Subject: Walking legs for our first humanoids

Hello,

We are a start-up building a humanoid about 1.2 m tall. Before its upper body is ready, we want a pelvis with two walking legs in the hands of the research groups who will write its gaits. We need ten sets a year.

Each leg needs six powered motions: three at the hip, one at the knee and two at the ankle. The thigh must swing 30° straight ahead and 30° outward, and turn 25° either way. The knee must bend 75°. The ankle must move 25° fore and aft and 15° sideways, though not both at once. The toe must bend 30° as the heel lifts, and return by itself. Our gaits call for peak torques of 120 N m in hip swing, 90 N m sideways, 60 N m in twist and 75 N m at the knee.

The pelvis will carry a 20 kg upper body. The legs with their electronics may weigh 20 kg and stand 950 mm tall, with the hip joints at most 260 mm apart. They walk indoors, on flat, dry floors.

They always hang from our wheeled gantry, on two straps 150 mm apart with carabiners of 10 mm bar. The straps catch them if power fails, and one strap alone must be enough. A tether from above brings 48 V DC, up to 2.5 kW, and Ethernet. The supply cannot take power back. Our stop button has two contacts: either must cut every motor while the computer runs on. The computer is a 56 × 85 mm board with M2.5 holes at 49 × 58 mm. The operator needs a hand-hold in front.

The groups do their own repairs, so the wiring must be reachable with the legs assembled.

A small prototype workshop will build them. It has no moulds or press tools, and one fitter.

Regards

**Design reasoning**

**1. What 40 kg asks of each joint**

Legs and upper body at their limits weigh 40 kg, or 392 N on one foot. The twelve powered motions get twelve bought actuators, each with its reducer, output bearing, driver and encoders inside. One fitter cannot build twelve gearboxes a set.

- Hip pitch: 40 N m rated, 120 N m peak.
- Hip roll: on one leg the body hangs up to 115 mm inboard, 392 × 0.115 = 45 N m. The actuator gives 30 rated and 90 peak, so each leg needs its rest between steps.
- Hip yaw: 20 rated, 60 peak.
- Knee: with the shin leaning 29°, the ankle's limit, and the hip over the ankle, the knee stands 143 mm off the load line, 392 × 0.143 = 56 N m. The actuator gives 25 rated and 75 peak, so deep one-legged squats must be short.
- Ankle: with the weight on the toe joint, 91 mm ahead, 392 × 0.091 = 36 N m.

**2. Hip pitch axes that lean 45°**

With level axes, each pitch actuator and its mount reach 124 mm inward from the hip centre. Two of them with one 8 mm wall between need 256 mm between the hips, nearly all of the 260 allowed, and fill the middle of the pelvis. Leaning 45° upward and inward, they fit hips 230 mm apart and leave a V with the power board above it. The price is flexion: the thigh shells meet the pelvis soon after 35° straight ahead.

**3. A steel arm inside the thigh**

The three hip axes cross in one point. The roll actuator lies fore and aft in a 7075 ring on the pitch output. A 42 × 10 mm arm runs from its front to the upright yaw actuator below.

Because of the lean, 120 N m of pitch drive means 120 / cos 45° = 170 N m of fore-and-aft bending in that arm. Across two screw holes, (42 − 2 × 5.5) × 10² / 6 = 517 mm³, which gives 330 MPa before the countersinks. That is too much for aluminium under repeated steps. A thicker arm does not fit: its corners already sweep a 51.5 mm radius inside a shell about 53 mm deep. So it is 42CrMo4, toughened to 900 MPa.

**4. Thigh plates and a two-sided knee**

A thigh printed whole would be about forty times less stiff than aluminium of the same section. Two 5 mm plates of 7075, 60 mm apart, carry the load, and a nylon frame spaces them. At the window and the frame screws, 170 N m gives 52 MPa before the countersinks.

The knee actuator lies across the thigh. Its output drives the outer shin plate, and the inner plate runs on a 6805 bearing. If the shin hung on the output alone, the actuator's bearing would take all side bending. With two supports 69 mm apart, 90 N m becomes 1.3 kN at each.

Lobes on the thigh meet polyurethane buffers at −1° and 87°. At 75 N m, two buffers 51 mm from the axis take 735 N each.

**5. Ankle motors up in the shin**

An actuator on each ankle axis would give 36 N m at its peak, just the static need, and put 0.76 kg at the foot. Instead both sit in the shin, 68 mm apart, and work the foot through 21 mm cranks and two rods. Rods moving together pitch the foot; opposed, they roll it.

- Pitch: 2 × 36 × 28 / 21 = 96 N m peak, 32 rated, so the 36 N m on the toe joint must be brief.
- Roll: 2 × 36 × 17 / 21 = 58 N m peak.
- Rod force with the foot square: 36 / 0.021 = 1.7 kN. Near the stops it may reach 2.7 kN, an estimate to be tested. The rod ends hold 7 kN. The sleeves' Ø4.6 mm necks are weaker: 162 MPa before preload, where 303 steel yields at about 240. Their preload and fatigue must be worked out before release.

The ankle turns on a 42CrMo4 cross with a Ø12 pitch pin and a Ø8 roll pin. Two rods at 1.7 kN load the roll bushes with 3430 / (2 × 8 × 6.5) = 33 MPa, or 52 at 2.7 kN; they are rated at 140.

**6. A toe that only its springs move**

A Ø14 pin spans the foot 91 mm ahead of the ankle. Two torsion springs return the toe. A tongue behind the pin keeps it flat at push-off, so the springs stay light. A tab ends its travel at 34°.

**7. Hanging from one strap**

The nylon pelvis frame sits between two 5 mm 6061 plates. Each lifting eye screws into a 7075 bar that ends on both plates, so a straight pull passes to metal, not to nylon. I allow three times the weight for a catch: 1.2 kN on one eye, rated at 140 kg. The bar then sees 1200 × 100 / 4 = 30 N m, or 75 MPa beside its M8 thread.

**8. Supply, stop and slack cable**

2.5 kW at 48 V is 52 A, or 26 A a leg. Each leg has two feeds of 13 A, each behind a 15 A fuse. Two transistor switches stand in series in each leg's supply, one for each stop contact, and the logic supply bypasses them. Braking energy goes to a 4.7 Ω resistor on the rear plate from 54 V; a thermostat stops the drives at 70 °C. Filler and an aluminium spreader take the switches' heat to the plates.

The hip's leads hang in a loop behind the pitch actuator, tied at both ends. The knee's lead rolls inside the knee drum.

**9. Making ten sets without tooling**

- Frames, covers, shoes and rack: PA12 sintered from powder. Printed posts, pockets and tie points need no tools; threads are metal inserts, and most printed fits get 0.15 to 0.3 mm of play.
- Pelvis and thigh plates: laser-cut, then drilled or bored. All load-bearing holes lie square to the sheet.
- Mounts, brackets, cranks, yoke and ankle steel: milled. Paired bush seats are reamed in one pass.
- Hubs, axles, rods and pins: turned.
- Soles: cut from 3 mm rubber sheet.
- Bought: actuators, rod ends, bushes, bearings, eyes, handle, warning label, computer, converter and sensor.

**10. Assembly and repair**

1. Set the inserts; give each actuator its bus address.
2. Build the pelvis: pitch actuators on their mounts, eye bars, rear plate, front plate with its warning label, power board and its leads, then the rack.
3. Hang the pitch bracket, roll actuator and yaw drive.
4. Build the knee between the thigh plates; dowel them to the thigh block.
5. Fill the shin and hang it on the knee plates.
6. Join the ankle, then cranks, rods and shoe.
7. Lay and tie the legs' leads, and sweep every joint by hand.
8. Close the covers. Each comes off by its own screws with the leg whole.

**11. Check against the brief**

- Six powered motions a leg: met.
- Thigh 30° ahead, 30° outward, 25° of turn: met singly, with 35°, 45° and 29° inward; combined, they shrink. High steps are out of reach.
- Knee 75°: met, 86°.
- Ankle 25° and 15°: met singly, 29° and 20°. Range and torque shrink when both axes work.
- Toe 30°: met, 34°. Its springs keep 15° of preload at rest, so it returns by itself.
- Peak torques: met by the actuators' ratings; the structure's fatigue life is to be tested.
- 20 kg upper body: to be tested. The joints' peak torques cover it, but its adapter is still to be designed. It can use eight spare M4 inserts in the pelvis's nylon sides, and must leave the rack and the eyes free.
- 20 kg: met by estimate, about 17 kg against my own budget of 16. To be weighed.
- 950 mm: met, 853 mm over the inertial sensor on the rack's roof, whose leads bow about 25 mm higher. Hips within 260 mm: met, 230 mm.
- Straps and carabiners: to be checked on the new lifting points, which must also clear the rack's cord grips. The present eyes stand 152 mm apart and have 19 mm openings.
- One strap: not met yet. Bar and eye hold a straight pull of 1.2 kN, but on one strap the robot tips sideways, further with a tall upper body, and loads the eye aslant. At 45° an M8 eye is rated for only about 100 kg, and the catch asks 120. Swivelling lifting points, seated on metal and rated for the catch from any side, must replace the eyes. Taller bars, held by both corner screws at each end, must keep a side pull from twisting them into the nylon. A plain bar that reaches past the lower screw would run into the hip mount, whose edge lies 6 mm from that screw's centre. So the bar's shape has still to be worked out, together with a metal seat as wide as the lifting point's foot. All this must be tested at the tilt, with the plates and a 20 kg dummy as tall as the upper body.
- 48 V and 2.5 kW: to be tested, for heat on the power board.
- No power returned: not met yet. At 54 V the resistor takes 54² / 4.7 = 620 W, but it is rated at 50 W, so it can do so only for moments. The gaits' braking power must be worked out against both figures. Below 54 V nothing yet blocks current into the tether, so the power board needs a diode at each leg's inlet.
- Stop by either contact: provided for, to be tested.
- Computer: met, 56 × 85 mm on M2.5 inserts at 49 × 58 mm. Ethernet: met, by a lead from the tether to its socket.
- Hand-hold: not met yet. The handle's opening is 22 mm deep and at most 83 mm wide, too small for a large hand. A larger one must replace it.
- Flat, dry floors: flat rubber soles are provided, their grip is to be tested.
- Wiring within reach: met in the legs, behind their covers. In the pelvis the rack or a plate comes off first. But the plates carry the eyes' bars and must stay on while the legs hang, so lay the legs on a bench before loosening one.

Three more weaknesses remain. There are no brakes, so the legs fold when power is cut. Hip limits rest on the controller, which must also keep the legs from crossing. A wrong gait could crush a hand between thigh and pelvis: the hips need stops and combined limits that no gait can override. The limits go on a processor of the CAN board, which passes on every motor command and which no gait can rewrite. Where the stops can sit with three axes combined, and how they take 120 N m, has still to be worked out. Even with both, the 30° asked for ends about 7° before the shells touch, which at 103 mm from the hip leaves 13 mm at most. A finger needs 25, so a yellow label on the front plate, under the hand-hold, tells people to keep their hands away until the legs hang still without power. The trap itself stays open until a guard for it is worked out. The feet have no force sensors.

The model that follows still lacks the new lifting points, their taller bars, the hip stops and guards, the larger handle and the inlet diodes. Each holds up its release, and so do the limits until they are written and tried, and the rod sleeves until their preload and fatigue are worked out.

design.py (build123d, millimetres) builds the pieces and their assembly, and ends with product, the parts list, where each made piece names the folder of its shop programs. Its other words: bodies: what moves as one, the first standing still; joins: how the copies of a body hold; joints: a tree, each at 0 in the pose drawn; stops: copies that meet at the end of a range; loops: pins that close a linkage; couples: gears, screws, belts and cables; springs: their two ends; cables: drawn only; order: each copy with the way it comes from, and how far; show: about six seconds of the product at work; carries: the load of its use; yearly: how many are made in a year; spec: the ratings, loads, sizes and flows of such a product; drives: what moves each axis; tools: tool points with their payload; balances: it walks, flies, swims or balances. Part 1 of 5:

FILE: design.py
"""V0 walking legs: a pelvis and two legs, each with six driven axes and a sprung toe.

The robot faces -y. A leg's pieces are drawn for the left leg, with x outward and y backward.
"""

import math
from collections import defaultdict
from functools import cache
from typing import NamedTuple

from build123d import *


# ---------------------------------------------------------------- skeleton and pose
HIP_X = 115
THIGH = 251
SHIN = 295
ANKLE_Z = 44
CANT = 45  # the hip pitch axes lean so far below level
SPREAD = 2.4  # both legs stand so far outward
TURN_OUT = {1: 10, -1: -2}  # hip yaw of the left and the right leg
HIP_Z = ANKLE_Z + (THIGH + SHIN) * math.cos(math.radians(SPREAD))
PITCH_RANGE = (-120, 57)
ROLL_RANGE = 45
YAW_RANGE = 45
KNEE_RANGE = 86
ANKLE_PITCH_RANGE = 29
ANKLE_ROLL_RANGE = 20
TOE_RANGE = 34

# ---------------------------------------------------------------- fasteners; screws are class 10.9, with thread locker in metal
THREAD_PITCH = {2.5: 0.45, 3: 0.5, 4: 0.7, 5: 0.8, 6: 1.0, 8: 1.25}
CLEAR = {2.5: 2.9, 3: 3.4, 4: 4.5, 5: 5.5, 6: 6.6, 8: 9.0}
CAP_HEAD = {2.5: 4.5, 3: 5.5, 4: 7.0, 5: 8.5, 6: 10.0, 8: 13.0}
BUTTON_HEAD = {4: (7.6, 2.2)}
KEY = {2.5: 2, 3: 2.5, 4: 3, 5: 4, 6: 5, 8: 6}
COUNTERBORE = {2.5: 5.0, 3: 6.0, 4: 7.5, 5: 9.0, 8: 14.0}
SINK = {3: 6.72, 4: 8.96, 5: 11.2}  # ISO 10642
INSERT_LENGTH = {2.5: 4, 3: 5, 4: 8, 5: 10}
SLIP = 0.04  # play of a pilot in its seat
BEARING_PRESS = 0.02  # a bearing's seat is so much under its ring
DOWEL, DOWEL_PRESS, DOWEL_PLAY = (6, 14), 0.02, 0.02  # ISO 2338
BUSH_OVERSIZE, BUSH_FLANGE = 0.05, 1  # a bush is so much over its seat; its flange's thickness
PLUG_PRESS = 0.04  # a socket is so much narrower than its plug
PRINT_GAP = 0.3  # play round a printed piece
LEAD_IN = 0.4
TIE = (2.5, 1)  # a cable tie's width and thickness; its mount's width, length and bridge
TIE_MOUNT = (5.5, 8, 3)
WIDE_BRIDGE, BRIDGE_SHOULDER = (11.5, 3), 1.5  # width and thickness of what two leads are tied to
SQUEEZE = 0.8  # a clamp's groove is so deep for a lead of diameter 1


class Actuator(NamedTuple):
    """A bought joint actuator: z runs along its axis, from the output face at 0 back to -length."""

    code: str
    gearing: str
    ratio: int
    d: float
    length: float
    grams: int
    stator: tuple  # diameter, stack
    boss: tuple  # the output's diameter, and how far it stands out of the case
    case_bolts: tuple  # thread, circle radius
    output_bolts: tuple
    sockets: float  # degrees to each side on the rim; 0: in the rear face
    torque: tuple  # N m rated, peak
    speed: int  # degrees a second


# Bolt circles, pilots and sockets of the actuators
PITCH = Actuator("EC-A6416-P2-25", "planetary", 25, 88, 67.5, 805, (64, 16), (54, 7), (4, 30), (5, 18), 90, (40, 120), 720)
ROLL = Actuator("EC-A5013-H17-100", "strain wave", 100, 63, 81.5, 630, (50, 13), (42, 8), (4, 27.5), (5, 14.5), 25, (30, 90), 228)
YAW = Actuator("EC-A3814-H14-107", "strain wave", 107, 53, 78.5, 434, (38, 14), (34, 7), (4, 23), (4, 12.5), 0, (20, 60), 312)
KNEE = Actuator("EC-A4315-P2-36", "planetary", 36, 56, 69.5, 485, (43, 15), (36, 6), (4, 24.5), (5, 13), 18, (25, 75), 702)
ANKLE = Actuator("EC-A4310-P2-36", "planetary", 36, 56, 60.5, 382, (43, 10), (35, 8), (3, 25), (3, 13.5), 0, (12, 36), 534)
ACTUATORS = {"Hip pitch": PITCH, "Hip roll": ROLL, "Hip yaw": YAW, "Knee": KNEE, "Ankle": ANKLE}
PILOT_D = 12  # on each output face
PILOT_H = 2
PIN_D = 3
PIN_H = 2.5
BOLT_DEPTH = 9.5  # of the actuators' threads
PITCH_CAP_D, PITCH_CAP = 80, 15  # the pitch actuator's rear cap
PITCH_NOSE = (70, 4)
FIN_PITCH = 2.2
FIN_GROOVE = 0.9
FINS = 17
PLUG, PLUG_NOSE = (14, 6.4, 7), (12, 5, 5)  # XT30 2+2, right-angled
SOCKET_BACK, SOCKET_X = 10, 7

# ---------------------------------------------------------------- pelvis; heights count from the hip centres
PELVIS_TOP = 155
PELVIS_BOTTOM = 34
PLATE_X = 84
PLATE_FOOT_X = 18
PLATE_T = 5
PLATE_CHAMFER = 0.8  # round the front plate and its slots
PELVIS_Y = 50
FRAME_X, FRAME_BEVEL = 92, 9
DECK_T = 8
BAY_X = 44  # half width of the power board's bay
BAY_LEDGE = (61, 130)  # where the bay widens: x, z
SUPPLY_WAY = (10.5, 24, -27)  # a slot in the V that lets an XT60 socket through: width, length, y
WEB_VENT = 36
CORNER_SCREWS = [(s * 78, z) for s in (1, -1) for z in (142, 121)]
CHEEK_HOLES = [(86.8, 3, 6), (90, 2.5, 9)]  # two columns in each bevel: x, diameter, depth
MIDDLE_SCREW_Z, MOUNT_SCREW_X = 70.5, 22
SLOT_AT, SLOT = (37, 75), (17, 8)
HANDLE_X = 52
HANDLE_Z = 138
HANDLE_FOOT = 21
HANDLE_GRIP = 17.5
HANDLE_OUT = 32
HANDLE_SEAT = 7
WARNING_LABEL, WARNING_LABEL_Z = (80, 30, 0.5), 105  # on the front plate, under the handle: keep hands off the hips
EYE_X = 76
EYE_BOSS = 6
EYE_BOSS_D = 24
EYE_RING = 36
EYE_WIRE = 8.5
EYE_HIGH = 48
EYE_SHANK = 30
EYE_BAR, EYE_BAR_Z = (14, 20), 140  # each eye is screwed into a bar between the two plates
SIDE_SCREW_Y = 34
PITCH_SEAT = 9  # under the heads of the output screws
PITCH_FACE = 50  # from the hip centre to the pitch output, along its axis
MOUNT_FROM = 111  # the hip mount, up the pitch axis
MOUNT_T = 13
MOUNT_SPAN = (-31, 53)
MOUNT_OPENING = 40
WEB_T = 8
MOUNT_SCREWS = [(s * 40, 45) for s in (1, -1)]
CABLE_NOTCH, CABLE_NOTCH_ACROSS, DECK_WAY = (20, 8.5), 4, (121, 37)
# The hip's two leads leave the pelvis aslant, through a notch in the rear plate, and are tied to a guide over it
GUIDE_AT, GUIDE_NOTCH = (107, 7), (14, 40)  # along and across the pitch axis; the notch's width, and twice its depth
GUIDE, GUIDE_SCREW_X = (38, 10, 3), 14
GUIDE_TIE, GUIDE_SLANT = (-15, 6), 45
HIP_LOOP_Y = 137  # their slack reaches so far back, enough to wrap the pitch actuator at full flexion
TETHER_D = 5.5  # 6 mm2
TETHER_CLAMP, TETHER_CLAMP_AT, TETHER_CLAMP_SCREW = (32, 14, 9), (-54, 142), 11  # on the rear plate
RESISTOR, RESISTOR_X, RESISTOR_Z = (49, 28, 15), 19, 117  # the brake resistor, on the rear plate
RESISTOR_FOOT, RESISTOR_LUGS, RESISTOR_PITCH = 2.6, 72, (39.7, 21.4)  # HS50 housing
GROMMET, GROMMET_Z = (6.5, 10, 14, 1.5), 139  # bore, groove, flange and its thickness
THERMOSTAT, THERMOSTAT_TAB, THERMOSTAT_X = (15.5, 10, 4.5), (6.5, 1.3), 38  # TO-220 case, beside the resistor
THERMOSTAT_LEGS = 6
GUARD, GUARD_Z = (86, 50, 19), 125  # a folded box over both
GUARD_T, GUARD_FOOT, GUARD_GAP = 1.5, 11, 4  # air passes under its upper and lower wall
GUARD_VENTS = (3, 30, 1.4, [(8 * k, 0) for k in range(-3, 4)])
POWER_BOARD = (76, 76)
POWER_BOARD_Z = 112
POWER_BOARD_HOLES = (30, 28)
POWER_BOSS = [(8, 0), (12, 3.5)]  # its bosses' two steps: diameter, depth under the board
# The power board's sockets; the left leg's inlet and feeds, which the right leg's mirror
POWER_PORTS = {
    "inlet": (5, -27), "upper feed": (30.5, -20), "lower feed": (30.5, 20), "stop": (18.5, 20.5), "logic": (19.5, 9.5),
    "status": (-19.5, 13), "brake": (0, 32.5), "thermostat": (-21.5, 28)
}
INLET_PITCH, INLET_HOLE = 12, 3.75
BOARD_T = 1.6
SPREADER_W, SPREADER_T = 47, 10  # the heat spreader, between the power board's bosses
SPREADER_ENDS = (24, 36)  # its width at the front and at the rear plate, between the feeds
SPREADER_WAY = 22  # lets the supply leads and their XT60 sockets through
SPREADER_NOTCH = (10, 2)  # room for the tip of a resistor screw: diameter, depth
SPREADER_SCREW_X = 11
FILLER_T, FILLER_BACK = 5.5, 16  # the gap under the board clears its TO-263 transistors; the filler's rear edge
SPREADER_Z = POWER_BOARD_Z - FILLER_T - SPREADER_T / 2

# ---------------------------------------------------------------- electronics rack; heights count from the pelvis top
RACK_X = 48.5
RACK_POST = 8
RACK_FLOOR = 6
RACK_LOWER = 57
RACK_DECK = 3
RACK_UPPER = 34
RACK_ROOF = 3
RACK_Y = 46
RACK_FEET = [(a * 43, b * 26) for a in (1, -1) for b in (1, -1)]
COMPUTER, COMPUTER_Z = (56, 85), 14
COMPUTER_HOLES = [(s * 24.5, y) for s in (1, -1) for y in (-39, 19)]  # Raspberry Pi, 58 x 49
CAN_BOARD = (78, 70)
CAN_BOARD_Y = -9
CAN_SPACER = 16
CAN_PORTS = {"supply": (-33.5, -26), "sensor": (-34, -3), "right": (-34, 12), "left": (34, 12), "status": (-34, 25)}
HEADER_AT = (-24.5, -10)  # the Raspberry Pi's 40 pins
RAIL, RAIL_X = (7, 70, 20), 32.5
RAIL_Y = -6
RAIL_NOTCH = (44, 14)
RAIL_SEAT = 3.2
RACK_OPENING, ROOF_VENT = (40, 70), (14, 44)
CONVERTER, CONVERTER_Z = (68, 62), 4
CONVERTER_HOLES = (30, 27)
HEAT_SINK_X = 26
HEAT_SINK = (11, 40, 28)
CAPACITOR = (9, 22)
CAPACITOR_X = (-15, -5, 5, 15)
CAPACITOR_Y = -24
SENSOR = 22
SENSOR_Z = 5
SENSOR_HOLE_X = 8
SENSOR_Y = -30
GRIP = (6, 46, 7)  # the cord grip at each side
GRIP_X = 57.5
GRIP_SCREWS_Y = (-16, 22)
GRIPPED = {-1: [(15, 3), (-9, 2.5)], 1: [(15, 3.5), (4, 3), (-9, 2.5)]}  # y and diameter of its leads
XT60 = (15.6, 8.2, 21)
XT60_SLEEVE = 18
XT60_POLE = 3.6
LEAD_D = 4.5  # one core of 4 mm2
FEED_D = 5.5  # two fine-stranded cores of 1.5 mm2 in FEP and a CAN pair, in one jacket; the network lead is as thick
NETWORK_X = 18  # the network socket
DRIVER_HOLE = 4.5  # the holes over the rack's screws
TETHER = 275  # its leads rise so far toward the gantry
SPLICE, SPLICE_END, SPLICE_POLE = (13.5, 11, 28), 7.5, 3.1  # width, depth, length; its depth at the tether's end
SPLICE_AT, SPLICE_SLANT = (16, -13, -26), 38
SPLICE_LEAN = 52  # backward

# ---------------------------------------------------------------- hip and thigh; origin at the hip centre
RING_R = 41
RING_FRONT = -35.5
RING_T = 25.5  # deep enough to take the neck on its whole width
RING_COLLAR = (38, 8)  # its rear end is slimmer, and clears the yaw output's screws: radius, length
RING_LEAD_TOP = 20  # the seat's lead-in ends short of the neck
RING_RECESS = (35.5, 2)
RING_CHAMFER = 2.5
NECK_W = 54
NECK_FRONT = -28
NECK_UNDER = 28
NECK_BEVEL, NECK_BEVEL_Z = (12, 16), 39  # the neck's front corners make way for the front shell
# The lead holder sits behind the neck, and reaches round the pitch actuator's nose to where neither shell comes
HOLDER_Z, HOLDER_SEAT = 41.5, 4.5
# Its saddle, web and arm: from and to how many degrees inward of the rear, and the section as radius and height
HOLDER_SECTORS = [
    (-10, 30, [(27, 37), (31.5, 37), (31.5, 46), (27, 46)]),
    (8, 30, [(27, 43), (31.5, 43), (43, 52), (43, 56), (36, 56), (36, 52), (27, 49)]),
    (22, 52, [(38, 52), (43, 52), (48.5, 56), (48.5, 60), (45, 60), (45, 56), (38, 56)]),
]
HOLDER_TIE, HOLDER_TILT = (48, 55, 63), (15, 20)  # degrees, radius, height; the tie leans outward and inward
ROLL_FACE, ARM_T = -37, 10
SHELF_TOP = -43
SHELF_T = 10
SHELF_FILLET = 5.5
YAW_FACE = SHELF_TOP - SHELF_T
BLOCK_W, BLOCK_DEPTH = 60, 64
BLOCK_TOP = -54.5
BLOCK_T = 28
BLOCK_SCREW_Y, BLOCK_SCREW_Z = 23.5, -63.5
BLOCK_DOWEL_Y, BLOCK_DOWEL_Z = 25, -76  # two dowels a plate take the hip's moments
THIGH_PLATE_T = 5
THIGH_PLATE_W = 56
DRUM_R = 45
DRUM_BLEND = 15
THIGH_WINDOW = (-104, 62, 24)  # middle, length, width
FRAME_SCREWS_Z, FRAME_SCREW_Y, FRAME_Y = (-115, -157), 22, 32
SIDE_WINDOW = (26, 118, 12, [(0, -154)])  # the thigh frame's windows: width, height, corner radius, places
FACE_WINDOWS = (36, 24, 8, [(0, -115.5), (0, -156.5)])
# Behind the knee, on each side: a window for its plugs and its lead, and a narrower one above it
KNEE_WINDOWS = [(w, h, 4, [(s * (27 - w / 2), z - THIGH) for s in (1, -1)]) for w, h, z in ((20.5, 50, -11), (9.5, 80, 4))]
KNEE_TIE_X, KNEE_TIE_UP = 11, 40  # the knee's lead is tied inside the drum, so many degrees above level
DRUM_WALL = 3
SHELL_POST_D = 11
SHELL_EAR_D = 9
SHELL_SCREWS_Z, SHELL_SCREW_Y = (-95, -136, -177), 32
SHELL_EAR_X = 26
SHELL_SEAT = 2.5
SHELL_WALL = 2.4
# z, half width, depth before and behind the axis, fullness
THIGH_ROWS = [
    (-222, 38.5, 39, 39, 3.1), (-188, 41, 43, 43, 3.1), (-155, 44.3, 46.5, 46.5, 2.9), (-122, 47.8, 50, 50.5, 2.7),
    (-89, 51, 53, 55, 2.5), (-40, 54.6, 55.5, 61.5, 2.25), (0, 55.4, 56, 65.5, 2.2), (20, 55, 56, 66.5, 2.2),
    (49, 51, 54, 65, 2.2), (71, 44, 51.5, 59, 2.2), (90, 35, 48.5, 51, 2.2)
]
# The top edges of the front (-1) and the rear shell: x, z, radius.
# The rear one's hollow clears the pitch actuator and the hip's leads in outward yaw
SHELL_EDGES = {-1: [(-29, 11.5, 200), (15, 81, 5)], 1: [(-33, -2, 10), (1, -4, 12), (3, 57, 40), (19, 87, 4)]}
SHELL_INNER_EDGE = [(-60, -38), (-51, -33)]
SHELL_OUTER_EDGE = [(37, 64), (60, 64)]
SHELL_KNEE_R = {-1: 61, 1: 65}  # the rear shell stays clear of the calf while the knee's buffers give
SHELL_GAP = (-138, 25)  # the gap over each thigh plate: top, half width
LAPS = {1: (12, 74), -1: (-85, -36)}  # the tongues that join the shells, outside and inside
LAP_W, LAP_RISE = 34, 2.2
THIGH_CABLE_WAY = (12, -158)  # x and z, behind
SHELL_NOTCH = 11  # open to the side, so that the rear shell comes off past the lead

# ---------------------------------------------------------------- knee and shin; origin on the knee axis
KNEE_PLATE_X = 46
KNEE_PLATE_T = 6
KNEE_PLATE_R = 39
KNEE_PLATE_CHAMFER = 1
# Each end of the knee's range is stopped by two lobes of the thigh, on two buffers of the shin
BUFFER, BUFFER_X, BUFFER_R = (10, 20), 32, 51  # side and length
BUFFER_AT = {-1: -19, 1: 24}  # the front and the rear buffer, in degrees behind plumb
BUFFER_PLAY, BUFFER_LEDGE = 0.5, (3, 16, 12)  # the ledge under a rear buffer: thickness, length, its gusset's height
KNEE_OVERRUN = 1  # a lobe touches so many degrees past the range
LOBE = [(0, 40), (0, 54, 1), (8, 52, 3), (20, 33), (10, 30)]  # from its face, and from the knee's axis
TAIL_W = 38
TAIL_END = -106
KNEE_SCREW_R = 33
TAIL_SCREWS = [(s * 10, z) for s in (1, -1) for z in (-66, -80, -94)]
HUB_D = 76
HUB_PILOT = (46, 2.5)
AXLE_FLANGE = 3.5
AXLE_BORE = 16
KNEE_BEARING, KNEE_BEARING_X = (25, 37, 7), 40  # 6805
KNEE_FLOAT = 0.5  # the bearing slides so far on its axle, to suit the printed shin's width
COVER_R, COVER_WALL = 60, 2.5
COVER_GAP_X = 39.5  # half the room between its cheeks
COVER_LIP = 50  # degrees from the top to its upper edge
COVER_LIP_BLEND = 3.5  # where that edge meets the cheeks
COVER_BLEND = 12
COVER_SIDE, COVER_CREASE = [(52, 39.3), (50.3, 53), (45, 60)], 1.5  # x, radius; the two edges of its bevel
SKIRT_X = 42.5  # the cover's lower edge, which lies in a step of the shin
SKIRT_T = 2
COVER_HEM = ((0, -65), (38, -64.5), (52, -52))
COVER_SCREWS = [(s * 37, -59.5) for s in (1, -1)]
CHEEK_SCREWS = [(s * 45, 49) for s in (1, -1)]  # join the knee cover to the calf cover
CHEEK_SEAT = 5
COVER_WAY_OFF = 30  # the knee cover leaves forward and so many degrees upward
SHIN_FRONT, SHIN_END = -28, -246
SHIN_SEAM = 18
CALF_END = -208
CALF_WALL = 2.4
# z, half width, front, back, front and back corner radius
SHIN_ROWS = [
    (-246, 29.3, -25, 17, 4, 8), (-222, 30.8, -26.3, 25, 4, 12), (-198, 33.8, -27.6, 35.5, 4.5, 17), (-174, 37, -28, 42.5, 5, 21),
    (-150, 40.3, -28, 45, 5, 22), (-126, 43.7, -28, 45.5, 5.5, 23), (-102, 46.5, -28, 45.5, 6, 23), (-78, 47.3, -28, 45, 6, 23),
    (-54, 47.5, -28, 43, 6, 23), (-30, 47.5, -28, 38, 6, 23)
]
CRANK_Z = (-82.5, -150.5)
SHIN_WINDOW, SHIN_WINDOW_Z = (18, 17), -204
CARRIER_R, CARRIER_WAIST = 31, (32, 52)  # the aluminium carrier of both ankle actuators; its waist before and at the ears
CARRIER_WEB, CARRIER_SEAT, CARRIER_EAR_T, CARRIER_EAR_D, CARRIER_BLEND = 4, 10, 4, 10, 5.5
CARRIER_EARS, CARRIER_WAIST_SCREW_X = [(28.5, -62), (21, -181)], 21
SHIN_POCKET = (30, 30, 6, [(0, -200)])  # behind the window
SHIN_TIE_AT = (22, 35, -47.5)
CALF_CABLE_WAYS = (12, 30, 5, [(s * SHIN_TIE_AT[0], -42) for s in (1, -1)])
CALF_VENTS = (30, 4, 1.9, [(0, z + 9 * k) for z in CRANK_Z for k in range(-2, 3)])  # behind the ankle actuators
CALF_SCREWS = [(s * x, z) for s in (1, -1) for x, z in ((34, -116), (22, -196))]

# ---------------------------------------------------------------- ankle and foot; origin on the shin's axis, level with the pivot
PIVOT_Y = -7  # the ankle's two axes cross here; the sizes of clevis, cross and yoke count from this point
PITCH_STOP, ROLL_STOP = 31, 22  # the yoke lands on the clevis, with each crank 35 degrees or more short of dead centre
CRANK_R = 21
CRANK_T = 6.5
CRANK_CHAMFER = 0.4
CRANK_BOSS, CRANK_BOSS_CHAMFER = 10.5, 1  # keeps the long rod clear of the lower crank
CRANK_LOBE = 8
ROD_PIN_D, ROD_PIN_PLAY = 6, 0.02  # the ground shoulders that the rod ends sit on
ROD_PIN_HEAD = (10, 3)
CRANK_SCREW = (16, 8)  # shoulder, thread
BAR_SCREW = (45, 6)
BAR_Y = -28  # the foot's lever
BAR_X = 17
ROD_END_D = 20
ROD_END_T = 6
UPPER_BALL = (12.7, 9)  # diameter and width of a standard rod end's ball, which swivels 13 degrees
LOWER_BALL = (14, 12)  # with necks, for 27 degrees; the ankle's stops let it swivel 24
BALL_NECK = 8
ROD_END_SHANK = 34
SLEEVE_D = 9
SLEEVE_FROM = 18
SLEEVE_L = 31
SLEEVE_STUD = 12
ROD_D = 10
JAM_NUT = (10, 3.2)  # ISO 4035 M6: across flats, height
ANKLE_BLOCK = (58, 40, 20)
ANKLE_BLOCK_Y = -4
ANKLE_BLOCK_Z = 29
TONGUE_SCREWS, LOCK_SCREW_Z = [(s * 23, 66) for s in (1, -1)], 41
TONGUE, TONGUE_CHAMFER = (54, 22, 24), 1
REAR_TONGUE_SCREWS = [(s * 14, 65) for s in (1, -1)]
REAR_TONGUE_SEAT = 16
SPIGOT = (24, 16)
CLEVIS_FLOOR, CLEVIS_FRONT = 18.5, -12  # the underside of its bridge; the front of the bridge, behind the rod ends
STOP_LIP = (19, 22)  # the bridge's slanted lips: the front one's width, the reach of both
EAR_R = 13  # the ears' rims are the roll stop
EAR_IN = 17
EAR_T = 8
EAR_BLEND = 7.5
# Steel-backed PTFE bushes: bore, outside, length under the flange, flange
PITCH_BUSH = (12, 14, 8, 20)
ROLL_BUSH = (8, 10, 6.5, 15)
PIVOT_PLAY = 0.03  # of the two pins in their bushes
ROLL_BUSH_BORE = ROLL_BUSH[0] + PIVOT_PLAY  # for the m6 roll pin: sized last, burnished in line in the yoke
PIN_SLOT = 1.5  # in line with the pitch pin's cross hole
ROLL_PIN = (8, 36)  # ISO 8734
CROSS_T = 18
CROSS_PLAY = 0.05  # between the cross and each flange
YOKE_GAP, YOKE_FLOOR = 12, -17  # half the room between its ears, and that room's floor
YOKE_REACH, YOKE_HIGH = (-35, 31), 9  # its ears' flat tops are the pitch stop
YOKE_RECESS = (26, 10, 1.5)  # room for a rod end to swivel, round the boss under its ball: outside, boss, depth
WING_W = 14  # a wing on each side lands on an ear of the clevis
YOKE_W = 36
YOKE_Y = (-50, 45)
YOKE_Z = -32
YOKE_T = 7
YOKE_FILLET = 4.5
YOKE_SCREWS = [(s * 8, y) for s in (1, -1) for y in (-43, 39)]
SOLE_T = 3
TREAD_NOTCH, TREAD_PITCH = 3, 11  # round the edge of the soles
TOE_BASE_T = 8.5
TOE_PLATE_T = 1.5
TOE_SEAM = 0.5
TOE_Y = -98
TOE_Z = -7
TOE_X = 3
TOE_TIP = -173
FOOT_W = 93
HEEL_Y = 56
# y, inner edge, outer edge, top, fullness, how far the crest lies inward
FOOT_ROWS = [
    (-102, -43.5, 49.5, 2, 2.2, 3), (-90, -43, 48.5, 13.5, 2.2, 3), (-78, -42, 46.5, 26, 2.4, 3), (-66, -41, 44.5, 34.5, 2.8, 3),
    (-40, -39, 40.5, 34, 3.4, 1), (0, -36, 36, 26, 4, 0), (25, -31.5, 31.5, 24, 4, 0), (42, -25, 25, 19, 3.5, 0),
    (51, -16, 16, 7, 3, 0), (HEEL_Y, -5, 5, -22, 2.4, 0)
]
FOOT_WELL = [(33, -68, 17), (31, -5, 60), (20, 41, 12)]  # half width, y, radius
INSTEP_Y = -90
TOE_HIGH = 33
TOE_FALL = 0.36  # the share of its height that the cap loses toward the tip
TOE_CREST = 9  # its crest lies so far inward
TOE_LEDGE = 0.8  # the bright plate stands so far out under it
TOE_FULLNESS = 2.3
TOE_WALL, TOE_SCREWS = 3, [(-22, -124), (22, -124), (0, -154)]
STEP_Z = -15.2  # the foot's ledge under the toe pin
# Room for the ankle block and the clevis, rolled and pitched at once: half width and z, and from where to where
ROLL_RELIEF, ROLL_RELIEF_Y = [(23, -10), (35, 5), (51, 50)], (-46, 35)
TOE_PIN = [(14, 30), (10, 36.5), (8, 43.5)]  # diameter, half length
TOE_PIN_SCREW_X = 14
TOE_TAB = (52, 31, 1)  # the stop tab, from the toe pin: width, reach, top
TOE_STOP = 22  # the tab lands flat on a floor so far under the pin
TOE_HEEL = (56, 15, 4)  # a tongue behind the pin keeps the toe flat at push-off: width, length, corner radius
LUG_R = 7.5
LUG_T = 6
LUG_CHAMFER = 0.6
LUG_SLANT = 45
LUG_SCREWS = (17, 33)
TOE_BUSH = (TOE_PIN[2][0], 10, LUG_T, 15)  # bore, outside, length under the flange, flange
TOE_PLAY = 0.3
SPRING_WIRE = 1.5
SPRING_D = 13
SPRING_TURNS = 3
SPRING_LEG = 20
SPRING_SLOT = 7.4
SPRING_RAMP = (9, 5.5)  # winds a spring up as the toe goes on: length, rise


# ================================================================ shapes that many pieces share
def ring_of(radius, first=0, count=6):
    return [(radius * math.cos(a), radius * math.sin(a)) for a in (math.radians(first + 360 * k / count) for k in range(count))]


def corners(x, y):
    return [(a * x, b * y) for a in (1, -1) for b in (1, -1)]


def facing(way, at):
    """The plane of a face that looks along way; its x and y are the two other axes, in their order."""
    sign, axis = (1 if way[0] == "+" else -1), "xyz".index(way[1])
    normal = Vector(*[sign * (k == axis) for k in range(3)])
    across = Vector(0, 1, 0) if axis == 0 else Vector(1, 0, 0)
    up = Vector(0, 1, 0) if axis == 2 else Vector(0, 0, 1)
    return Flank(normal * sign * at, across, up, normal)


class Flank(NamedTuple):
    """A flat side of a piece, with the two directions in which its points are given."""

    origin: Vector
    across: Vector
    up: Vector
    normal: Vector

    def spots(self, points, below=0):
        return [
            Plane(self.origin + self.across * u + self.up * v - self.normal * below, self.across, self.normal).location
            for u, v in points
        ]


class Holes(NamedTuple):
    """A pattern of holes in a face; d is the thread's size where they are tapped."""

    name: str
    face: Flank
    points: list
    d: float
    depth: float
    blind: bool = False
    tapped: bool = False
    reamed: bool = False
    counter: tuple = None  # diameter, depth
    sink: float = None

    @property
    def core(self):
        return round(self.d - THREAD_PITCH[self.d] + 1e-6, 1) if self.tapped else self.d

    @property
    def drilled(self):
        return self.depth + (2 * THREAD_PITCH[self.d] if self.tapped and self.blind else 0)


def turned(profile):
    """A solid of revolution about z, from (radius, z) points."""
    return Solid.revolve(Face(Wire.make_polygon([(r, 0, z) for r, z in profile])), 360, Axis.Z)


def drill(*patterns):
    """Cuts hole patterns from the piece that is being built."""
    for h in patterns:
        r = h.d / 2
        if h.counter:
            mouth = [(h.counter[0] / 2, 0), (h.counter[0] / 2, -h.counter[1]), (r, -h.counter[1])]
        else:
            mouth = [(h.sink / 2, 0), (r, r - h.sink / 2)] if h.sink else [(r, 0)]
        foot = [(r, -h.depth)] + ([(h.core / 2, -h.depth), (h.core / 2, -h.drilled)] if h.drilled > h.depth else [])
        tool = turned([(0, 0), *mouth, *foot, (0, -h.drilled - 0.3 * h.core * h.blind)])
        add([spot * tool for spot in h.face.spots(h.points)], mode=Mode.SUBTRACT)


def sunk(name, face, points, thread, depth):
    return Holes(name, face, points, CLEAR[thread], depth, sink=SINK[thread])


def counterbored(name, face, points, thread, depth, seat):
    return Holes(name, face, points, CLEAR[thread], depth, counter=(COUNTERBORE[thread], seat))


def insert_seats(face, points, thread, beyond=3):
    return Holes("inserts", face, points, thread + 1, INSERT_LENGTH[thread] + beyond)


def pin_hole(face, unit, depth, way=1, blind=False):
    return Holes("locating pin", face, [(0, way * unit.output_bolts[1])], PIN_D + 0.03, depth, blind=blind, reamed=True)


def slab(sketch, way, start, end, mode=Mode.ADD):
    """Extrudes an outline along the axis way ("x", "y" or "z") from start to end; it is drawn in the two other axes."""
    plane, sign = {"x": (Plane.YZ, 1), "y": (Plane.XZ, -1), "z": (Plane.XY, 1)}[way]
    return extrude(plane.offset(sign * start) * sketch, end - start, dir=plane.z_dir * sign, mode=mode)


def block(x, y, z, mode=Mode.ADD):
    """A box between two values of each axis."""
    with Locations((sum(x) / 2, sum(y) / 2, sum(z) / 2)):
        Box(abs(x[1] - x[0]), abs(y[1] - y[0]), abs(z[1] - z[0]), mode=mode)


def discs(d, points=((0, 0),)):
    with BuildSketch() as sketch:
        with Locations(*points):
            Circle(d / 2)
    return sketch.sketch


def pads(width, height, radius=0, points=((0, 0),), turn=0):
    with BuildSketch() as sketch:
        with Locations(*points):
            RectangleRounded(width, height, radius, rotation=turn) if radius else Rectangle(width, height, rotation=turn)
    return sketch.sketch


def outline(points):
    """A polygon; a third number rounds that corner."""
    with BuildSketch() as sketch:
        with BuildLine():
            Polyline(*[p[:2] for p in points], close=True)
        make_face()
        for x, y, *radius in points:
            if radius:
                fillet(sketch.vertices().sort_by_distance((x, y, 0))[0], radius[0])
    return sketch.sketch


def both_sides(points):
    """A right half, with its mirror image after it."""
    return points + [(-p[0], *p[1:]) for p in reversed(points)]


def keyhole(radius, width, reach, blend=0, round_end=False):
    """A disc with an arm that runs along y to reach."""
    with BuildSketch() as sketch:
        Circle(radius)
        straight = reach - math.copysign(width / 2, reach) * round_end
        with Locations((0, straight / 2)):
            Rectangle(width, abs(straight))
        if round_end:
            with Locations((0, straight)):
                Circle(width / 2)
        if blend:
            fillet(
                [v for v in sketch.vertices() if abs(abs(v.X) - width / 2) < 1e-6 and abs(math.hypot(v.X, v.Y) - radius) < 1e-6],
                blend
            )
    return sketch.sketch


def is_notch(face, vertex):
    """Whether an outline turns inward at a corner."""
    return sum(face.is_inside(Vector(vertex) + Vector(x, y)) for x, y in ring_of(0.2, 1, 36)) > 19


def mouth(d):
    return turned([(0, 0), (d / 2 + LEAD_IN, 0), (d / 2 - LEAD_IN, -2 * LEAD_IN), (0, -2 * LEAD_IN)])


def lead_in(face, d, points=((0, 0),)):
    """Chamfers the mouths of bores in a face."""
    add([spot * mouth(d) for spot in face.spots(points)], mode=Mode.SUBTRACT)


def tie_mount(place, deep=7):
    """A block beside a lead that runs along z, with a tunnel for its cable tie."""
    (width, length, bridge), face = TIE_MOUNT, -FEED_D / 2
    with BuildPart() as mount:
        block((-width / 2, width / 2), (face - deep, face), (-length / 2, length / 2))
        block((-width, width), (face - bridge - 2 * TIE[1], face - bridge), (-TIE[0] / 2 - 0.5, TIE[0] / 2 + 0.5), Mode.SUBTRACT)
    return place * mount.part


def tie_bridge(place, root):
    """A tongue beside two leads that run along z, from its root at that z; two notches hold the tie."""
    (width, thick), face, notch = WIDE_BRIDGE, -FEED_D / 2, TIE[0] / 2 + 0.5
    half, end = width / 2 + BRIDGE_SHOULDER, -math.copysign(TIE_MOUNT[1] / 2, root)
    with BuildPart() as bridge:
        slab(pads(2 * half, abs(end - root), 1, [(0, (end + root) / 2)]), "y", face - thick, face)
        for s in (1, -1):
            block((s * width / 2, s * width), (face - thick, face), (-notch, notch), Mode.SUBTRACT)
    return place * bridge.part


def tie_way(place):
    """Room for a cable tie, where its mount is part of a wall."""
    half, under, wide = TIE_MOUNT[0] / 2, -FEED_D / 2 - TIE_MOUNT[2], TIE[0] / 2 + 0.5
    with BuildPart() as way:
        block((-half - 2 * TIE[1], half + 2 * TIE[1]), (under - 2 * TIE[1], 0), (-wide, wide))
        block((-half, half), (under, 0), (-wide, wide), Mode.SUBTRACT)
    return place * way.part


def standing(origin, y, z):
    """A place, by its origin and the ways of its own y and z."""
    return Plane(origin, Vector(y).cross(Vector(z)), z).location


def even(rows, count):
    """Rows at even steps, on curves that pass through the given ones and never overshoot them."""
    steps = [math.hypot(b[0] - a[0], max(abs(v - u) for u, v in zip(a[1:4], b[1:4]))) for a, b in zip(rows, rows[1:])]
    rates = [[(v - u) / h for u, v in zip(a, b)] for a, b, h in zip(rows, rows[1:], steps)]
    slopes = [
        rates[0], *([2 * p * q / (p + q) if p * q > 0 else 0 for p, q in zip(a, b)] for a, b in zip(rates, rates[1:])), rates[-1]
    ]
    out = []
    for i in range(count):
        s, k = i * sum(steps) / (count - 1), 0
        while k < len(steps) - 1 and s > steps[k]:
            s, k = s - steps[k], k + 1
        t, h = s / steps[k], steps[k]
        out.append(
            [
                (1 + 2 * t) * (1 - t) ** 2 * a + t * (1 - t) ** 2 * h * p + t * t * (3 - 2 * t) * b + t * t * (t - 1) * h * q
                for a, b, p, q in zip(rows[k], rows[k + 1], slopes[k], slopes[k + 1])
            ]
        )
    return out


def oval(fullness, angles):
    """Points of a unit superellipse: fullness 2 is a circle, 6 nearly a square."""
    rays = [(math.cos(math.radians(a)), math.sin(math.radians(a))) for a in angles]
    return [(c / r, s / r) for c, s in rays for r in [(abs(c) ** fullness + abs(s) ** fullness) ** (1 / fullness)]]


def arch(y, x0, x1, floor, top, fullness, crest):
    """A foot's section at y: upright at the floor, round above, with its crest shifted inward."""
    half, high = (x1 - x0) / 2, top - floor
    points = [Vector((x0 + x1) / 2 + half * u - crest * v * v, y, floor + high * v) for u, v in oval(fullness, range(0, 181, 15))]
    curve = Edge.make_spline(
        points, [Vector(0, 0, high * math.pi / 12), Vector(0, 0, -high * math.pi / 12)], parameters=list(range(13)), scale=False
    )
    return Wire([curve, Edge.make_line(points[-1], points[0])])


def on_pitch_axis(along, across):
    """x and z in the pelvis of a point so far up the left pitch axis, and so far outward across it."""
    c, s = math.cos(math.radians(CANT)), math.sin(math.radians(CANT))
    return HIP_X - along * c + across * s, along * s + across * c


def pitch_plane(along, side=1):
    """Square to a pitch axis: z points up the axis into the pelvis, y outward across it."""
    x, z = on_pitch_axis(along, 0)
    return Plane((side * x, 0, z), (0, -side, 0), (-side * math.cos(math.radians(CANT)), 0, math.sin(math.radians(CANT))))


def placed(face, place):
    """A face of a piece, where that piece stands."""
    turn = Location((0, 0, 0), place.orientation)
    return Flank((place * Pos(face.origin)).position, *[(turn * Pos(way)).position for way in face[1:]])


def plane_face(plane, flipped=False):
    return Flank(plane.origin, plane.x_dir, plane.y_dir, -plane.z_dir if flipped else plane.z_dir)


# ================================================================ bought: actuators
def stations(unit):
    """Where the parts of an actuator lie along its axis: case front, gear start, gear end, stator end, board."""
    front, back = -unit.boss[1], -unit.length
    return front, front - 9, back + unit.stator[1] + 22.5, back + 18.5, back + 9


def gear_radius(unit):
    return 33 if unit is PITCH else unit.case_bolts[1] - unit.case_bolts[0] / 2 - 1.3


def case_holes(unit):
    """The pitch actuator hangs by its rear face, the others by the front."""
    face = facing("-z", -unit.length) if unit is PITCH else facing("+z", -unit.boss[1])
    return Holes(
        "case threads", face, ring_of(unit.case_bolts[1], 90 * (unit is ANKLE)), unit.case_bolts[0], BOLT_DEPTH, tapped=True
    )


def output_holes(unit):
    return Holes("output threads", facing("+z", 0), ring_of(unit.output_bolts[1]), unit.output_bolts[0], BOLT_DEPTH, tapped=True)


def sockets(unit):
    """The places of an actuator's two plugs, in and out."""
    if not unit.sockets:
        return [Plane((s * SOCKET_X, 0, -unit.length), (0, 1, 0), (0, 0, -1)).location for s in (1, -1)]
    radius = (PITCH_CAP_D if unit is PITCH else unit.d) / 2
    return [
        Rot(0, 0, s * unit.sockets) * Plane((0, radius, SOCKET_BACK - unit.length), (1, 0, 0), (0, 1, 0)).location
        for s in (1, -1)
    ]


def make_actuator_case(unit):
    """Housing with the ring gear, the stator's tube and the rear cap."""
    front, gear_start, gear_end, stator_end, _ = stations(unit)
    r, back, ring = unit.d / 2, -unit.length, gear_radius(unit)
    bay = 26 if unit is PITCH else r - 7
    if unit is PITCH:
        fins = [
            p
            for k in range(FINS) for z in [front - 6 - k * FIN_PITCH] for p in (
                (r, z), (r - FIN_GROOVE, z), (r - FIN_GROOVE, z - FIN_GROOVE), (r, z - FIN_GROOVE)
            )
        ]
        nose = [
            (unit.boss[0] / 2 + 0.5, front), (unit.boss[0] / 2 + 0.5, front + PITCH_NOSE[1]),
            (PITCH_NOSE[0] / 2, front + PITCH_NOSE[1]), (PITCH_NOSE[0] / 2, front)
        ]
        skin = [
            *nose, (r - 0.6, front), (r, front - 0.6), *fins, (r, back + PITCH_CAP), (PITCH_CAP_D / 2, back + PITCH_CAP),
            (PITCH_CAP_D / 2, back + 0.5), (PITCH_CAP_D / 2 - 0.5, back)
        ]
        room = PITCH_CAP_D / 2 - 2.5
    else:
        cap = 5 if unit is ROLL else 0.8
        skin = [(unit.boss[0] / 2 + 0.5, front), (r - 0.5, front), (r, front - 0.5), (r, back + cap), (r - cap, back)]
        room = r - 2.4
    inside = [
        (0, back), (0, back + 6), (bay, back + 6), (bay, back + 13), (room, back + 13), (room, gear_end - 2), (8, gear_end - 2),
        (8, stator_end), (4.05, stator_end), (4.05, gear_end), (ring, gear_end), (ring, front - 1),
        (unit.boss[0] / 2 + 0.5, front - 1)
    ]
    with BuildPart() as case:
        add(turned(skin + inside))
        drill(case_holes(unit))
        with Locations(*sockets(unit)):
            Box(PLUG_NOSE[0], PLUG_NOSE[1] - PLUG_PRESS, 2 * PLUG_NOSE[2], mode=Mode.SUBTRACT)
    return case.part


def make_actuator_stator(unit):
    """Twelve wound teeth on a hub."""
    _, _, gear_end, stator_end, _ = stations(unit)
    r = unit.stator[0] / 2
    with BuildPart() as stator:
        with BuildSketch(Plane.XY.offset(stator_end)):
            Circle(r)
            with PolarLocations(r, 12):
                Rectangle(2 * (r - 12), 1.6, mode=Mode.SUBTRACT)
            Circle(8, mode=Mode.SUBTRACT)
        extrude(amount=unit.stator[1])
    return stator.part


def make_actuator_rotor(unit):
    """Magnet bell, shaft, encoder magnet, and the sun or the wave generator."""
    _, _, gear_end, stator_end, _ = stations(unit)
    r = unit.stator[0] / 2
    head = 5 if unit.gearing == "planetary" else gear_radius(unit) - 1.3
    with BuildPart() as rotor:
        bell = [
            (r + 0.4, stator_end - 3), (r + 0.4, gear_end - 3.5), (r + 3.4, gear_end - 3.5), (r + 3.4, stator_end - 5),
            (3, stator_end - 5)
        ]
        add(
            turned(
                [
                    (0, gear_end + 0.05), (4, gear_end + 0.05), (4, stator_end - 0.05), (6, stator_end - 0.05),
                    (6, stator_end - 3), *bell, (3, stator_end - 6.2), (0, stator_end - 6.2)
                ]
            )
        )
        slab(discs(2 * head), "z", gear_end + 0.05, gear_end + 6)
    return rotor.part


def make_actuator_gear(unit):
    """Two planet stages on their carrier, or the flexspline's cup; teeth are not drawn."""
    _, gear_start, gear_end, _, _ = stations(unit)
    r, top = gear_radius(unit) - 0.3, gear_start + 0.9
    with BuildPart() as gear:
        if unit.gearing == "planetary":
            middle = (top - 2 + gear_end) / 2
            slab(discs(2 * r), "z", top - 2, top)
            slab(discs(r - 5.4, ring_of((r + 5) / 2, 90, 3)), "z", gear_end + 0.5, top - 2)
            slab(discs(2 * r - 3) - discs(12), "z", middle - 0.8, middle + 0.8)
        else:
            add(turned([(0, top), (r, top), (r, gear_end + 0.5), (r - 0.8, gear_end + 0.5), (r - 0.8, top - 2), (0, top - 2)]))
    return gear.part


def make_actuator_output(unit):
    """Output flange with its pilot, locating pin and journal."""
    front, gear_start, *_ = stations(unit)
    r = unit.boss[0] / 2
    with BuildPart() as output:
        add(
            turned(
                [
                    (0, PILOT_H), (PILOT_D / 2 - 0.4, PILOT_H), (PILOT_D / 2, PILOT_H - 0.4), (PILOT_D / 2, 0), (r - 0.3, 0),
                    (r, -0.3), (r, front - 0.95), (r - 1.05, front - 0.95), (r - 1.05, gear_start + 0.9), (0, gear_start + 0.9)
                ]
            )
        )
        slab(discs(PIN_D, [(0, unit.output_bolts[1])]), "z", 0, PIN_H)
        chamfer(output.faces().sort_by(Axis.Z)[-1].edges(), LEAD_IN)
        drill(output_holes(unit))
    return output.part


def make_actuator_bearing(unit):
    """The crossed roller bearing that carries the output."""
    front = stations(unit)[0]
    with BuildPart() as bearing:
        slab(discs(2 * gear_radius(unit)) - discs(unit.boss[0] - 2), "z", front - 8, front - 1)
    return bearing.part


def make_actuator_driver(unit):
    """Driver board with its two encoder chips and six transistors."""
    z, bay = stations(unit)[4], 26 if unit is PITCH else unit.d / 2 - 7
    with BuildPart() as driver:
        slab(discs(2 * bay), "z", z, z + BOARD_T)
        slab(pads(4, 4, points=[(0, 0), (0, 7)]), "z", z + BOARD_T, z + BOARD_T + 1)
        slab(pads(5, 5, points=ring_of(bay - 6)), "z", z - 1, z)
    return driver.part


def make_plug():
    with BuildPart() as plug:
        slab(pads(*PLUG[:2], 1), "z", 0, PLUG[2])
        slab(pads(*PLUG_NOSE[:2]), "z", -PLUG_NOSE[2], 0)
    return plug.part


# ================================================================ bought: fasteners, bearings and fittings
def key_socket(size, top, depth):
    with BuildSketch() as hexagon:
        RegularPolygon(size / 2, 6, major_radius=False)
    slab(hexagon.sketch, "z", top - depth, top, Mode.SUBTRACT)

def make_screw(standard, d, length):
    r, tip = d / 2, [(d / 2, 0.1 * d - length), (0.4 * d, -length), (0, -length)]
    with BuildPart() as screw:
        if standard == "ISO4762":
            add(turned([(0, d), (CAP_HEAD[d] / 2 - 0.08 * d, d), (CAP_HEAD[d] / 2, 0.9 * d), (CAP_HEAD[d] / 2, 0), (r, 0), *tip]))
            key_socket(KEY[d], d, 0.55 * d)
        elif standard == "ISO10642":
            add(turned([(0, 0), (SINK[d] / 2, 0), (r, r - SINK[d] / 2), *tip]))
            key_socket(KEY[d] * 0.8, 0, 0.44 * d)
        else:
            across, high = BUTTON_HEAD[d]
            add(
                turned(
                    [
                        (0, high), (0.22 * across, high), (0.36 * across, 0.72 * high), (0.455 * across, 0.4 * high),
                        (across / 2, 0.15 * high), (across / 2, 0), (r, 0), *tip
                    ]
                )
            )
            key_socket(KEY[d] * 0.8, high, 0.6 * high)
    return screw.part


def make_tube(outer, bore, start, end):
    with BuildPart() as tube:
        slab(discs(outer) - discs(bore), "z", start, end)
    return tube.part


def make_insert(d):
    return make_tube(d + 1, d, -INSERT_LENGTH[d], 0)


def make_knee_inner_ring():
    return make_tube(28.8, KNEE_BEARING[0], 0, KNEE_BEARING[2])


def make_bush(bore, outside, length, flange):
    """The flange lies under z = 0."""
    r = (outside + BUSH_OVERSIZE) / 2
    with BuildPart() as bush:
        slab(discs(flange), "z", -BUSH_FLANGE, 0)
        add(turned([(0, 0), (r, 0), (r, length - LEAD_IN), (r - LEAD_IN, length), (0, length)]))
        slab(discs(bore), "z", -BUSH_FLANGE, length, Mode.SUBTRACT)
    return bush.part


def make_dowel(d, length):
    tip = 0.1 * d
    with BuildPart() as dowel:
        add(turned([(0, 0), (d / 2 - tip, 0), (d / 2, tip), (d / 2, length - tip), (d / 2 - tip, length), (0, length)]))
    return dowel.part


def make_cable_tie(width, bridge):
    """As drawn tight round one or two leads and the bridge of their mount."""
    half, top, bottom, t = width / 2, FEED_D / 2, -FEED_D / 2 - bridge, TIE[1]
    with BuildPart() as tie:
        slab(outline(both_sides([(half + t, bottom - t, t), (half + t, top + t, top + t)])), "z", -TIE[0] / 2, TIE[0] / 2)
        slab(outline(both_sides([(half, bottom), (half, top, top)])), "z", -TIE[0], TIE[0], Mode.SUBTRACT)
        block((-2, 2), (top + t / 2, top + 4 * t), (-2, 2))
    return tie.part


def make_knee_outer_ring():
    """With the balls and seals, which stand back from its faces."""
    with BuildPart() as ring:
        slab(discs(KNEE_BEARING[1]) - discs(33.2), "z", 0, KNEE_BEARING[2])
        slab(discs(33.2) - discs(28.9), "z", 0.3, KNEE_BEARING[2] - 0.3)
    return ring.part


def make_lock_nut():
    with BuildPart() as nut:
        with BuildSketch():
            RegularPolygon(5, 6, major_radius=False)
        extrude(amount=5.2)
        slab(discs(9), "z", 5.2, 7)
        slab(discs(6), "z", 0, 7, Mode.SUBTRACT)
    return nut.part


def make_jam_nut():
    r, high = JAM_NUT[0] / 2, JAM_NUT[1]
    with BuildPart() as nut:
        with BuildSketch():
            RegularPolygon(r, 6, major_radius=False)
        extrude(amount=high)
        add(turned([(3, 0), (r - 0.3, 0), (r + 1, 0.75), (r + 1, high - 0.75), (r - 0.3, high), (3, high)]), mode=Mode.INTERSECT)
    return nut.part


def make_rod_end_screw(shoulder, thread):
    """Low-head shoulder screw with a thread of the shoulder's own size."""
    r, (across, high), end = ROD_PIN_D / 2, ROD_PIN_HEAD, -shoulder - thread
    head = [(0, high), (across / 2 - 1, high), (across / 2, high - 1), (across / 2, 0)]
    shank = [(r - ROD_PIN_PLAY / 2, 0), (r - ROD_PIN_PLAY / 2, -shoulder), (r, -shoulder), (r, end + 0.6), (r - 0.6, end), (0, end)]
    with BuildPart() as screw:
        add(turned(head + shank))
        key_socket(4, high, 2.5)
    return screw.part


def make_rod_end(ball_d):
    """The bore runs along y, the shank down z."""
    with BuildPart() as housing:
        slab(discs(ROD_END_D), "y", -ROD_END_T / 2, ROD_END_T / 2)
        fillet(housing.edges().filter_by(GeomType.CIRCLE), 1.2)
        slab(discs(5.8), "z", -SLEEVE_FROM + 4, -ball_d / 2)
        slab(discs(6), "z", -ROD_END_SHANK, -SLEEVE_FROM + 4)
        Sphere(ball_d / 2 + 0.03, mode=Mode.SUBTRACT)
    return housing.part


def make_rod_end_ball(d, width):
    with BuildPart() as ball:
        Sphere(d / 2)
        slab(discs(2 * d), "z", -width / 2, width / 2, Mode.INTERSECT)
        slab(discs(BALL_NECK), "z", -width / 2, width / 2)
        slab(discs(6.02), "z", -width / 2, width / 2, Mode.SUBTRACT)
    return ball.part


def make_toe_spring():
    """Coiled about x; both legs leave at the bottom, forward and backward."""
    r, pitch = SPRING_D / 2, SPRING_WIRE + 0.06
    half = pitch * SPRING_TURNS / 2
    with BuildPart() as spring:
        with BuildLine() as wire:
            coil = Edge.make_helix(pitch, 2 * half, r).moved(Plane((-half, 0, 0), (0, 0, -1), (1, 0, 0)).location)
            add(coil)
            Line(coil @ 0 - coil % 0 * SPRING_LEG, coil @ 0)
            Line(coil @ 1, coil @ 1 + coil % 1 * SPRING_LEG)
        with BuildSketch(Plane(coil @ 0 - coil % 0 * SPRING_LEG, z_dir=coil % 0)):
            Circle(SPRING_WIRE / 2)
        sweep(path=wire.wire())
    return spring.part


def make_handle():
    """A bridge handle; it stands on z = 0."""
    end, inner = HANDLE_X + HANDLE_FOOT / 2, HANDLE_X - HANDLE_FOOT / 2
    with BuildPart() as handle:
        slab(
            outline(
                both_sides([(end, 0), (end, 14, 4), (inner - 4, HANDLE_OUT, 22)]) + [
                    (-inner, 0), (-inner + 7, HANDLE_OUT - 10, 9), (inner - 7, HANDLE_OUT - 10, 9), (inner, 0)
                ]
            ),
            "y", -HANDLE_FOOT / 2, HANDLE_FOOT / 2
        )
        slab(
            outline(both_sides([(-HANDLE_FOOT / 2, 0), (-HANDLE_FOOT / 2, 12), (-HANDLE_GRIP / 2, HANDLE_OUT, 3)])), "x", -end,
            end, Mode.INTERSECT
        )
        slab(pads(2 * end, HANDLE_FOOT + 0.2, 3), "z", 0, HANDLE_OUT, Mode.INTERSECT)
        drill(
            Holes(
                "screws", facing("+z", HANDLE_OUT), [(s * HANDLE_X, 0) for s in (1, -1)], CLEAR[6], HANDLE_OUT,
                counter=(11.5, HANDLE_OUT - HANDLE_SEAT)
            )
        )
    return handle.part


def make_warning_label():
    """Its glued side lies on z = 0."""
    width, high, thick = WARNING_LABEL
    with BuildPart() as sign:
        slab(pads(width, high, 3), "z", 0, thick)
    return sign.part


def make_lifting_eye():
    middle = EYE_HIGH - EYE_RING / 2
    with BuildPart() as eye:
        add(
            turned(
                [
                    (0, -EYE_SHANK), (4, -EYE_SHANK), (4, 0), (11, 0), (11, 3), (8.5, 6.5), (6, 11),
                    (4, middle - EYE_RING / 2 + EYE_WIRE / 2), (0, middle - EYE_RING / 2 + EYE_WIRE / 2)
                ]
            )
        )
        with Locations(Plane((0, 0, middle), (0, 0, 1), (1, 0, 0))):
            Torus((EYE_RING - EYE_WIRE) / 2, EYE_WIRE / 2)
    return eye.part


def make_brake_resistor():
    """A wire-wound resistor in a ribbed aluminium housing, with two feet and two solder lugs; it stands on z = 0."""
    length, width, high = RESISTOR
    with BuildPart() as resistor:
        slab(pads(length, width, 1) - discs(3.2, RESISTOR_SCREWS), "z", 0, RESISTOR_FOOT)
        slab(pads(high, high, 3, [(0, high / 2)]), "x", -length / 2, length / 2)
        slab(pads(1.2, 2, points=[(y, high) for y in (-3, 0, 3)]), "x", -length / 2, length / 2, Mode.SUBTRACT)
        slab(discs(2.5, [(0, high / 2)]), "x", -RESISTOR_LUGS / 2, RESISTOR_LUGS / 2)
    return resistor.part


def make_thermostat():
    """Its screw hole lies at the origin, and its two legs point along x."""
    (length, width, high), (tab, thick) = THERMOSTAT, THERMOSTAT_TAB
    end = length - tab / 2
    with BuildPart() as thermostat:
        slab(pads(length, width, points=[((length - tab) / 2, 0)]) - discs(3.6), "z", 0, thick)
        block((tab / 2, end), (-width / 2, width / 2), (0, high))
        slab(pads(1, 0.5, points=[(s * width / 4, high / 2) for s in (1, -1)]), "x", end, end + THERMOSTAT_LEGS)
    return thermostat.part


def make_grommet():
    bore, groove, flange, lip = GROMMET
    with BuildPart() as grommet:
        slab(discs(flange), "z", -lip, PLATE_T + lip)
        slab(discs(flange) - discs(groove), "z", 0, PLATE_T, Mode.SUBTRACT)
        slab(discs(bore), "z", -lip, PLATE_T + lip, Mode.SUBTRACT)
    return grommet.part


def make_computer():
    """Single-board computer with its processor, ports and card slot."""
    with BuildPart() as computer:
        slab(pads(*COMPUTER, 3) - discs(2.7, COMPUTER_HOLES), "z", 0, BOARD_T)
        block((-9, 9), (-20, -2), (BOARD_T, 6))
        for x in (-18, 0, 18):
            block((x - 7.5, x + 7.5), (27, COMPUTER[1] / 2), (BOARD_T, 15))
        block((-8, 8), (-COMPUTER[1] / 2, -38), (BOARD_T, 5))
        slab(pads(5, 50.8, points=[HEADER_AT]), "z", BOARD_T, 9)
    return computer.part


def make_spacer():
    """Hexagon spacer, M2.5, with a stud below and a thread above."""
    with BuildPart() as spacer:
        with BuildSketch():
            RegularPolygon(2.5, 6, major_radius=False)
        extrude(amount=CAN_SPACER)
        slab(discs(2.5), "z", -6, 0)
        slab(discs(2.5), "z", CAN_SPACER - 7, CAN_SPACER, Mode.SUBTRACT)
    return spacer.part


def make_converter():
    with BuildPart() as converter:
        slab(pads(*CONVERTER, 2) - discs(3.2, corners(*CONVERTER_HOLES)), "z", 0, BOARD_T)
        slab(discs(24, [(0, 8)]) - discs(11, [(0, 8)]), "z", BOARD_T, 14)
        slab(pads(11, 8, points=[(s * 10, 26) for s in (1, -1)]), "z", BOARD_T, 12)
    return converter.part


def make_heat_sink():
    with BuildPart() as sink:
        slab(pads(*HEAT_SINK[:2]), "z", 0, HEAT_SINK[2])
        slab(pads(HEAT_SINK[0] - 3, 3.5, points=[(1.5, 5.4 * k) for k in range(-3, 4)]), "z", 0, HEAT_SINK[2], Mode.SUBTRACT)
    return sink.part
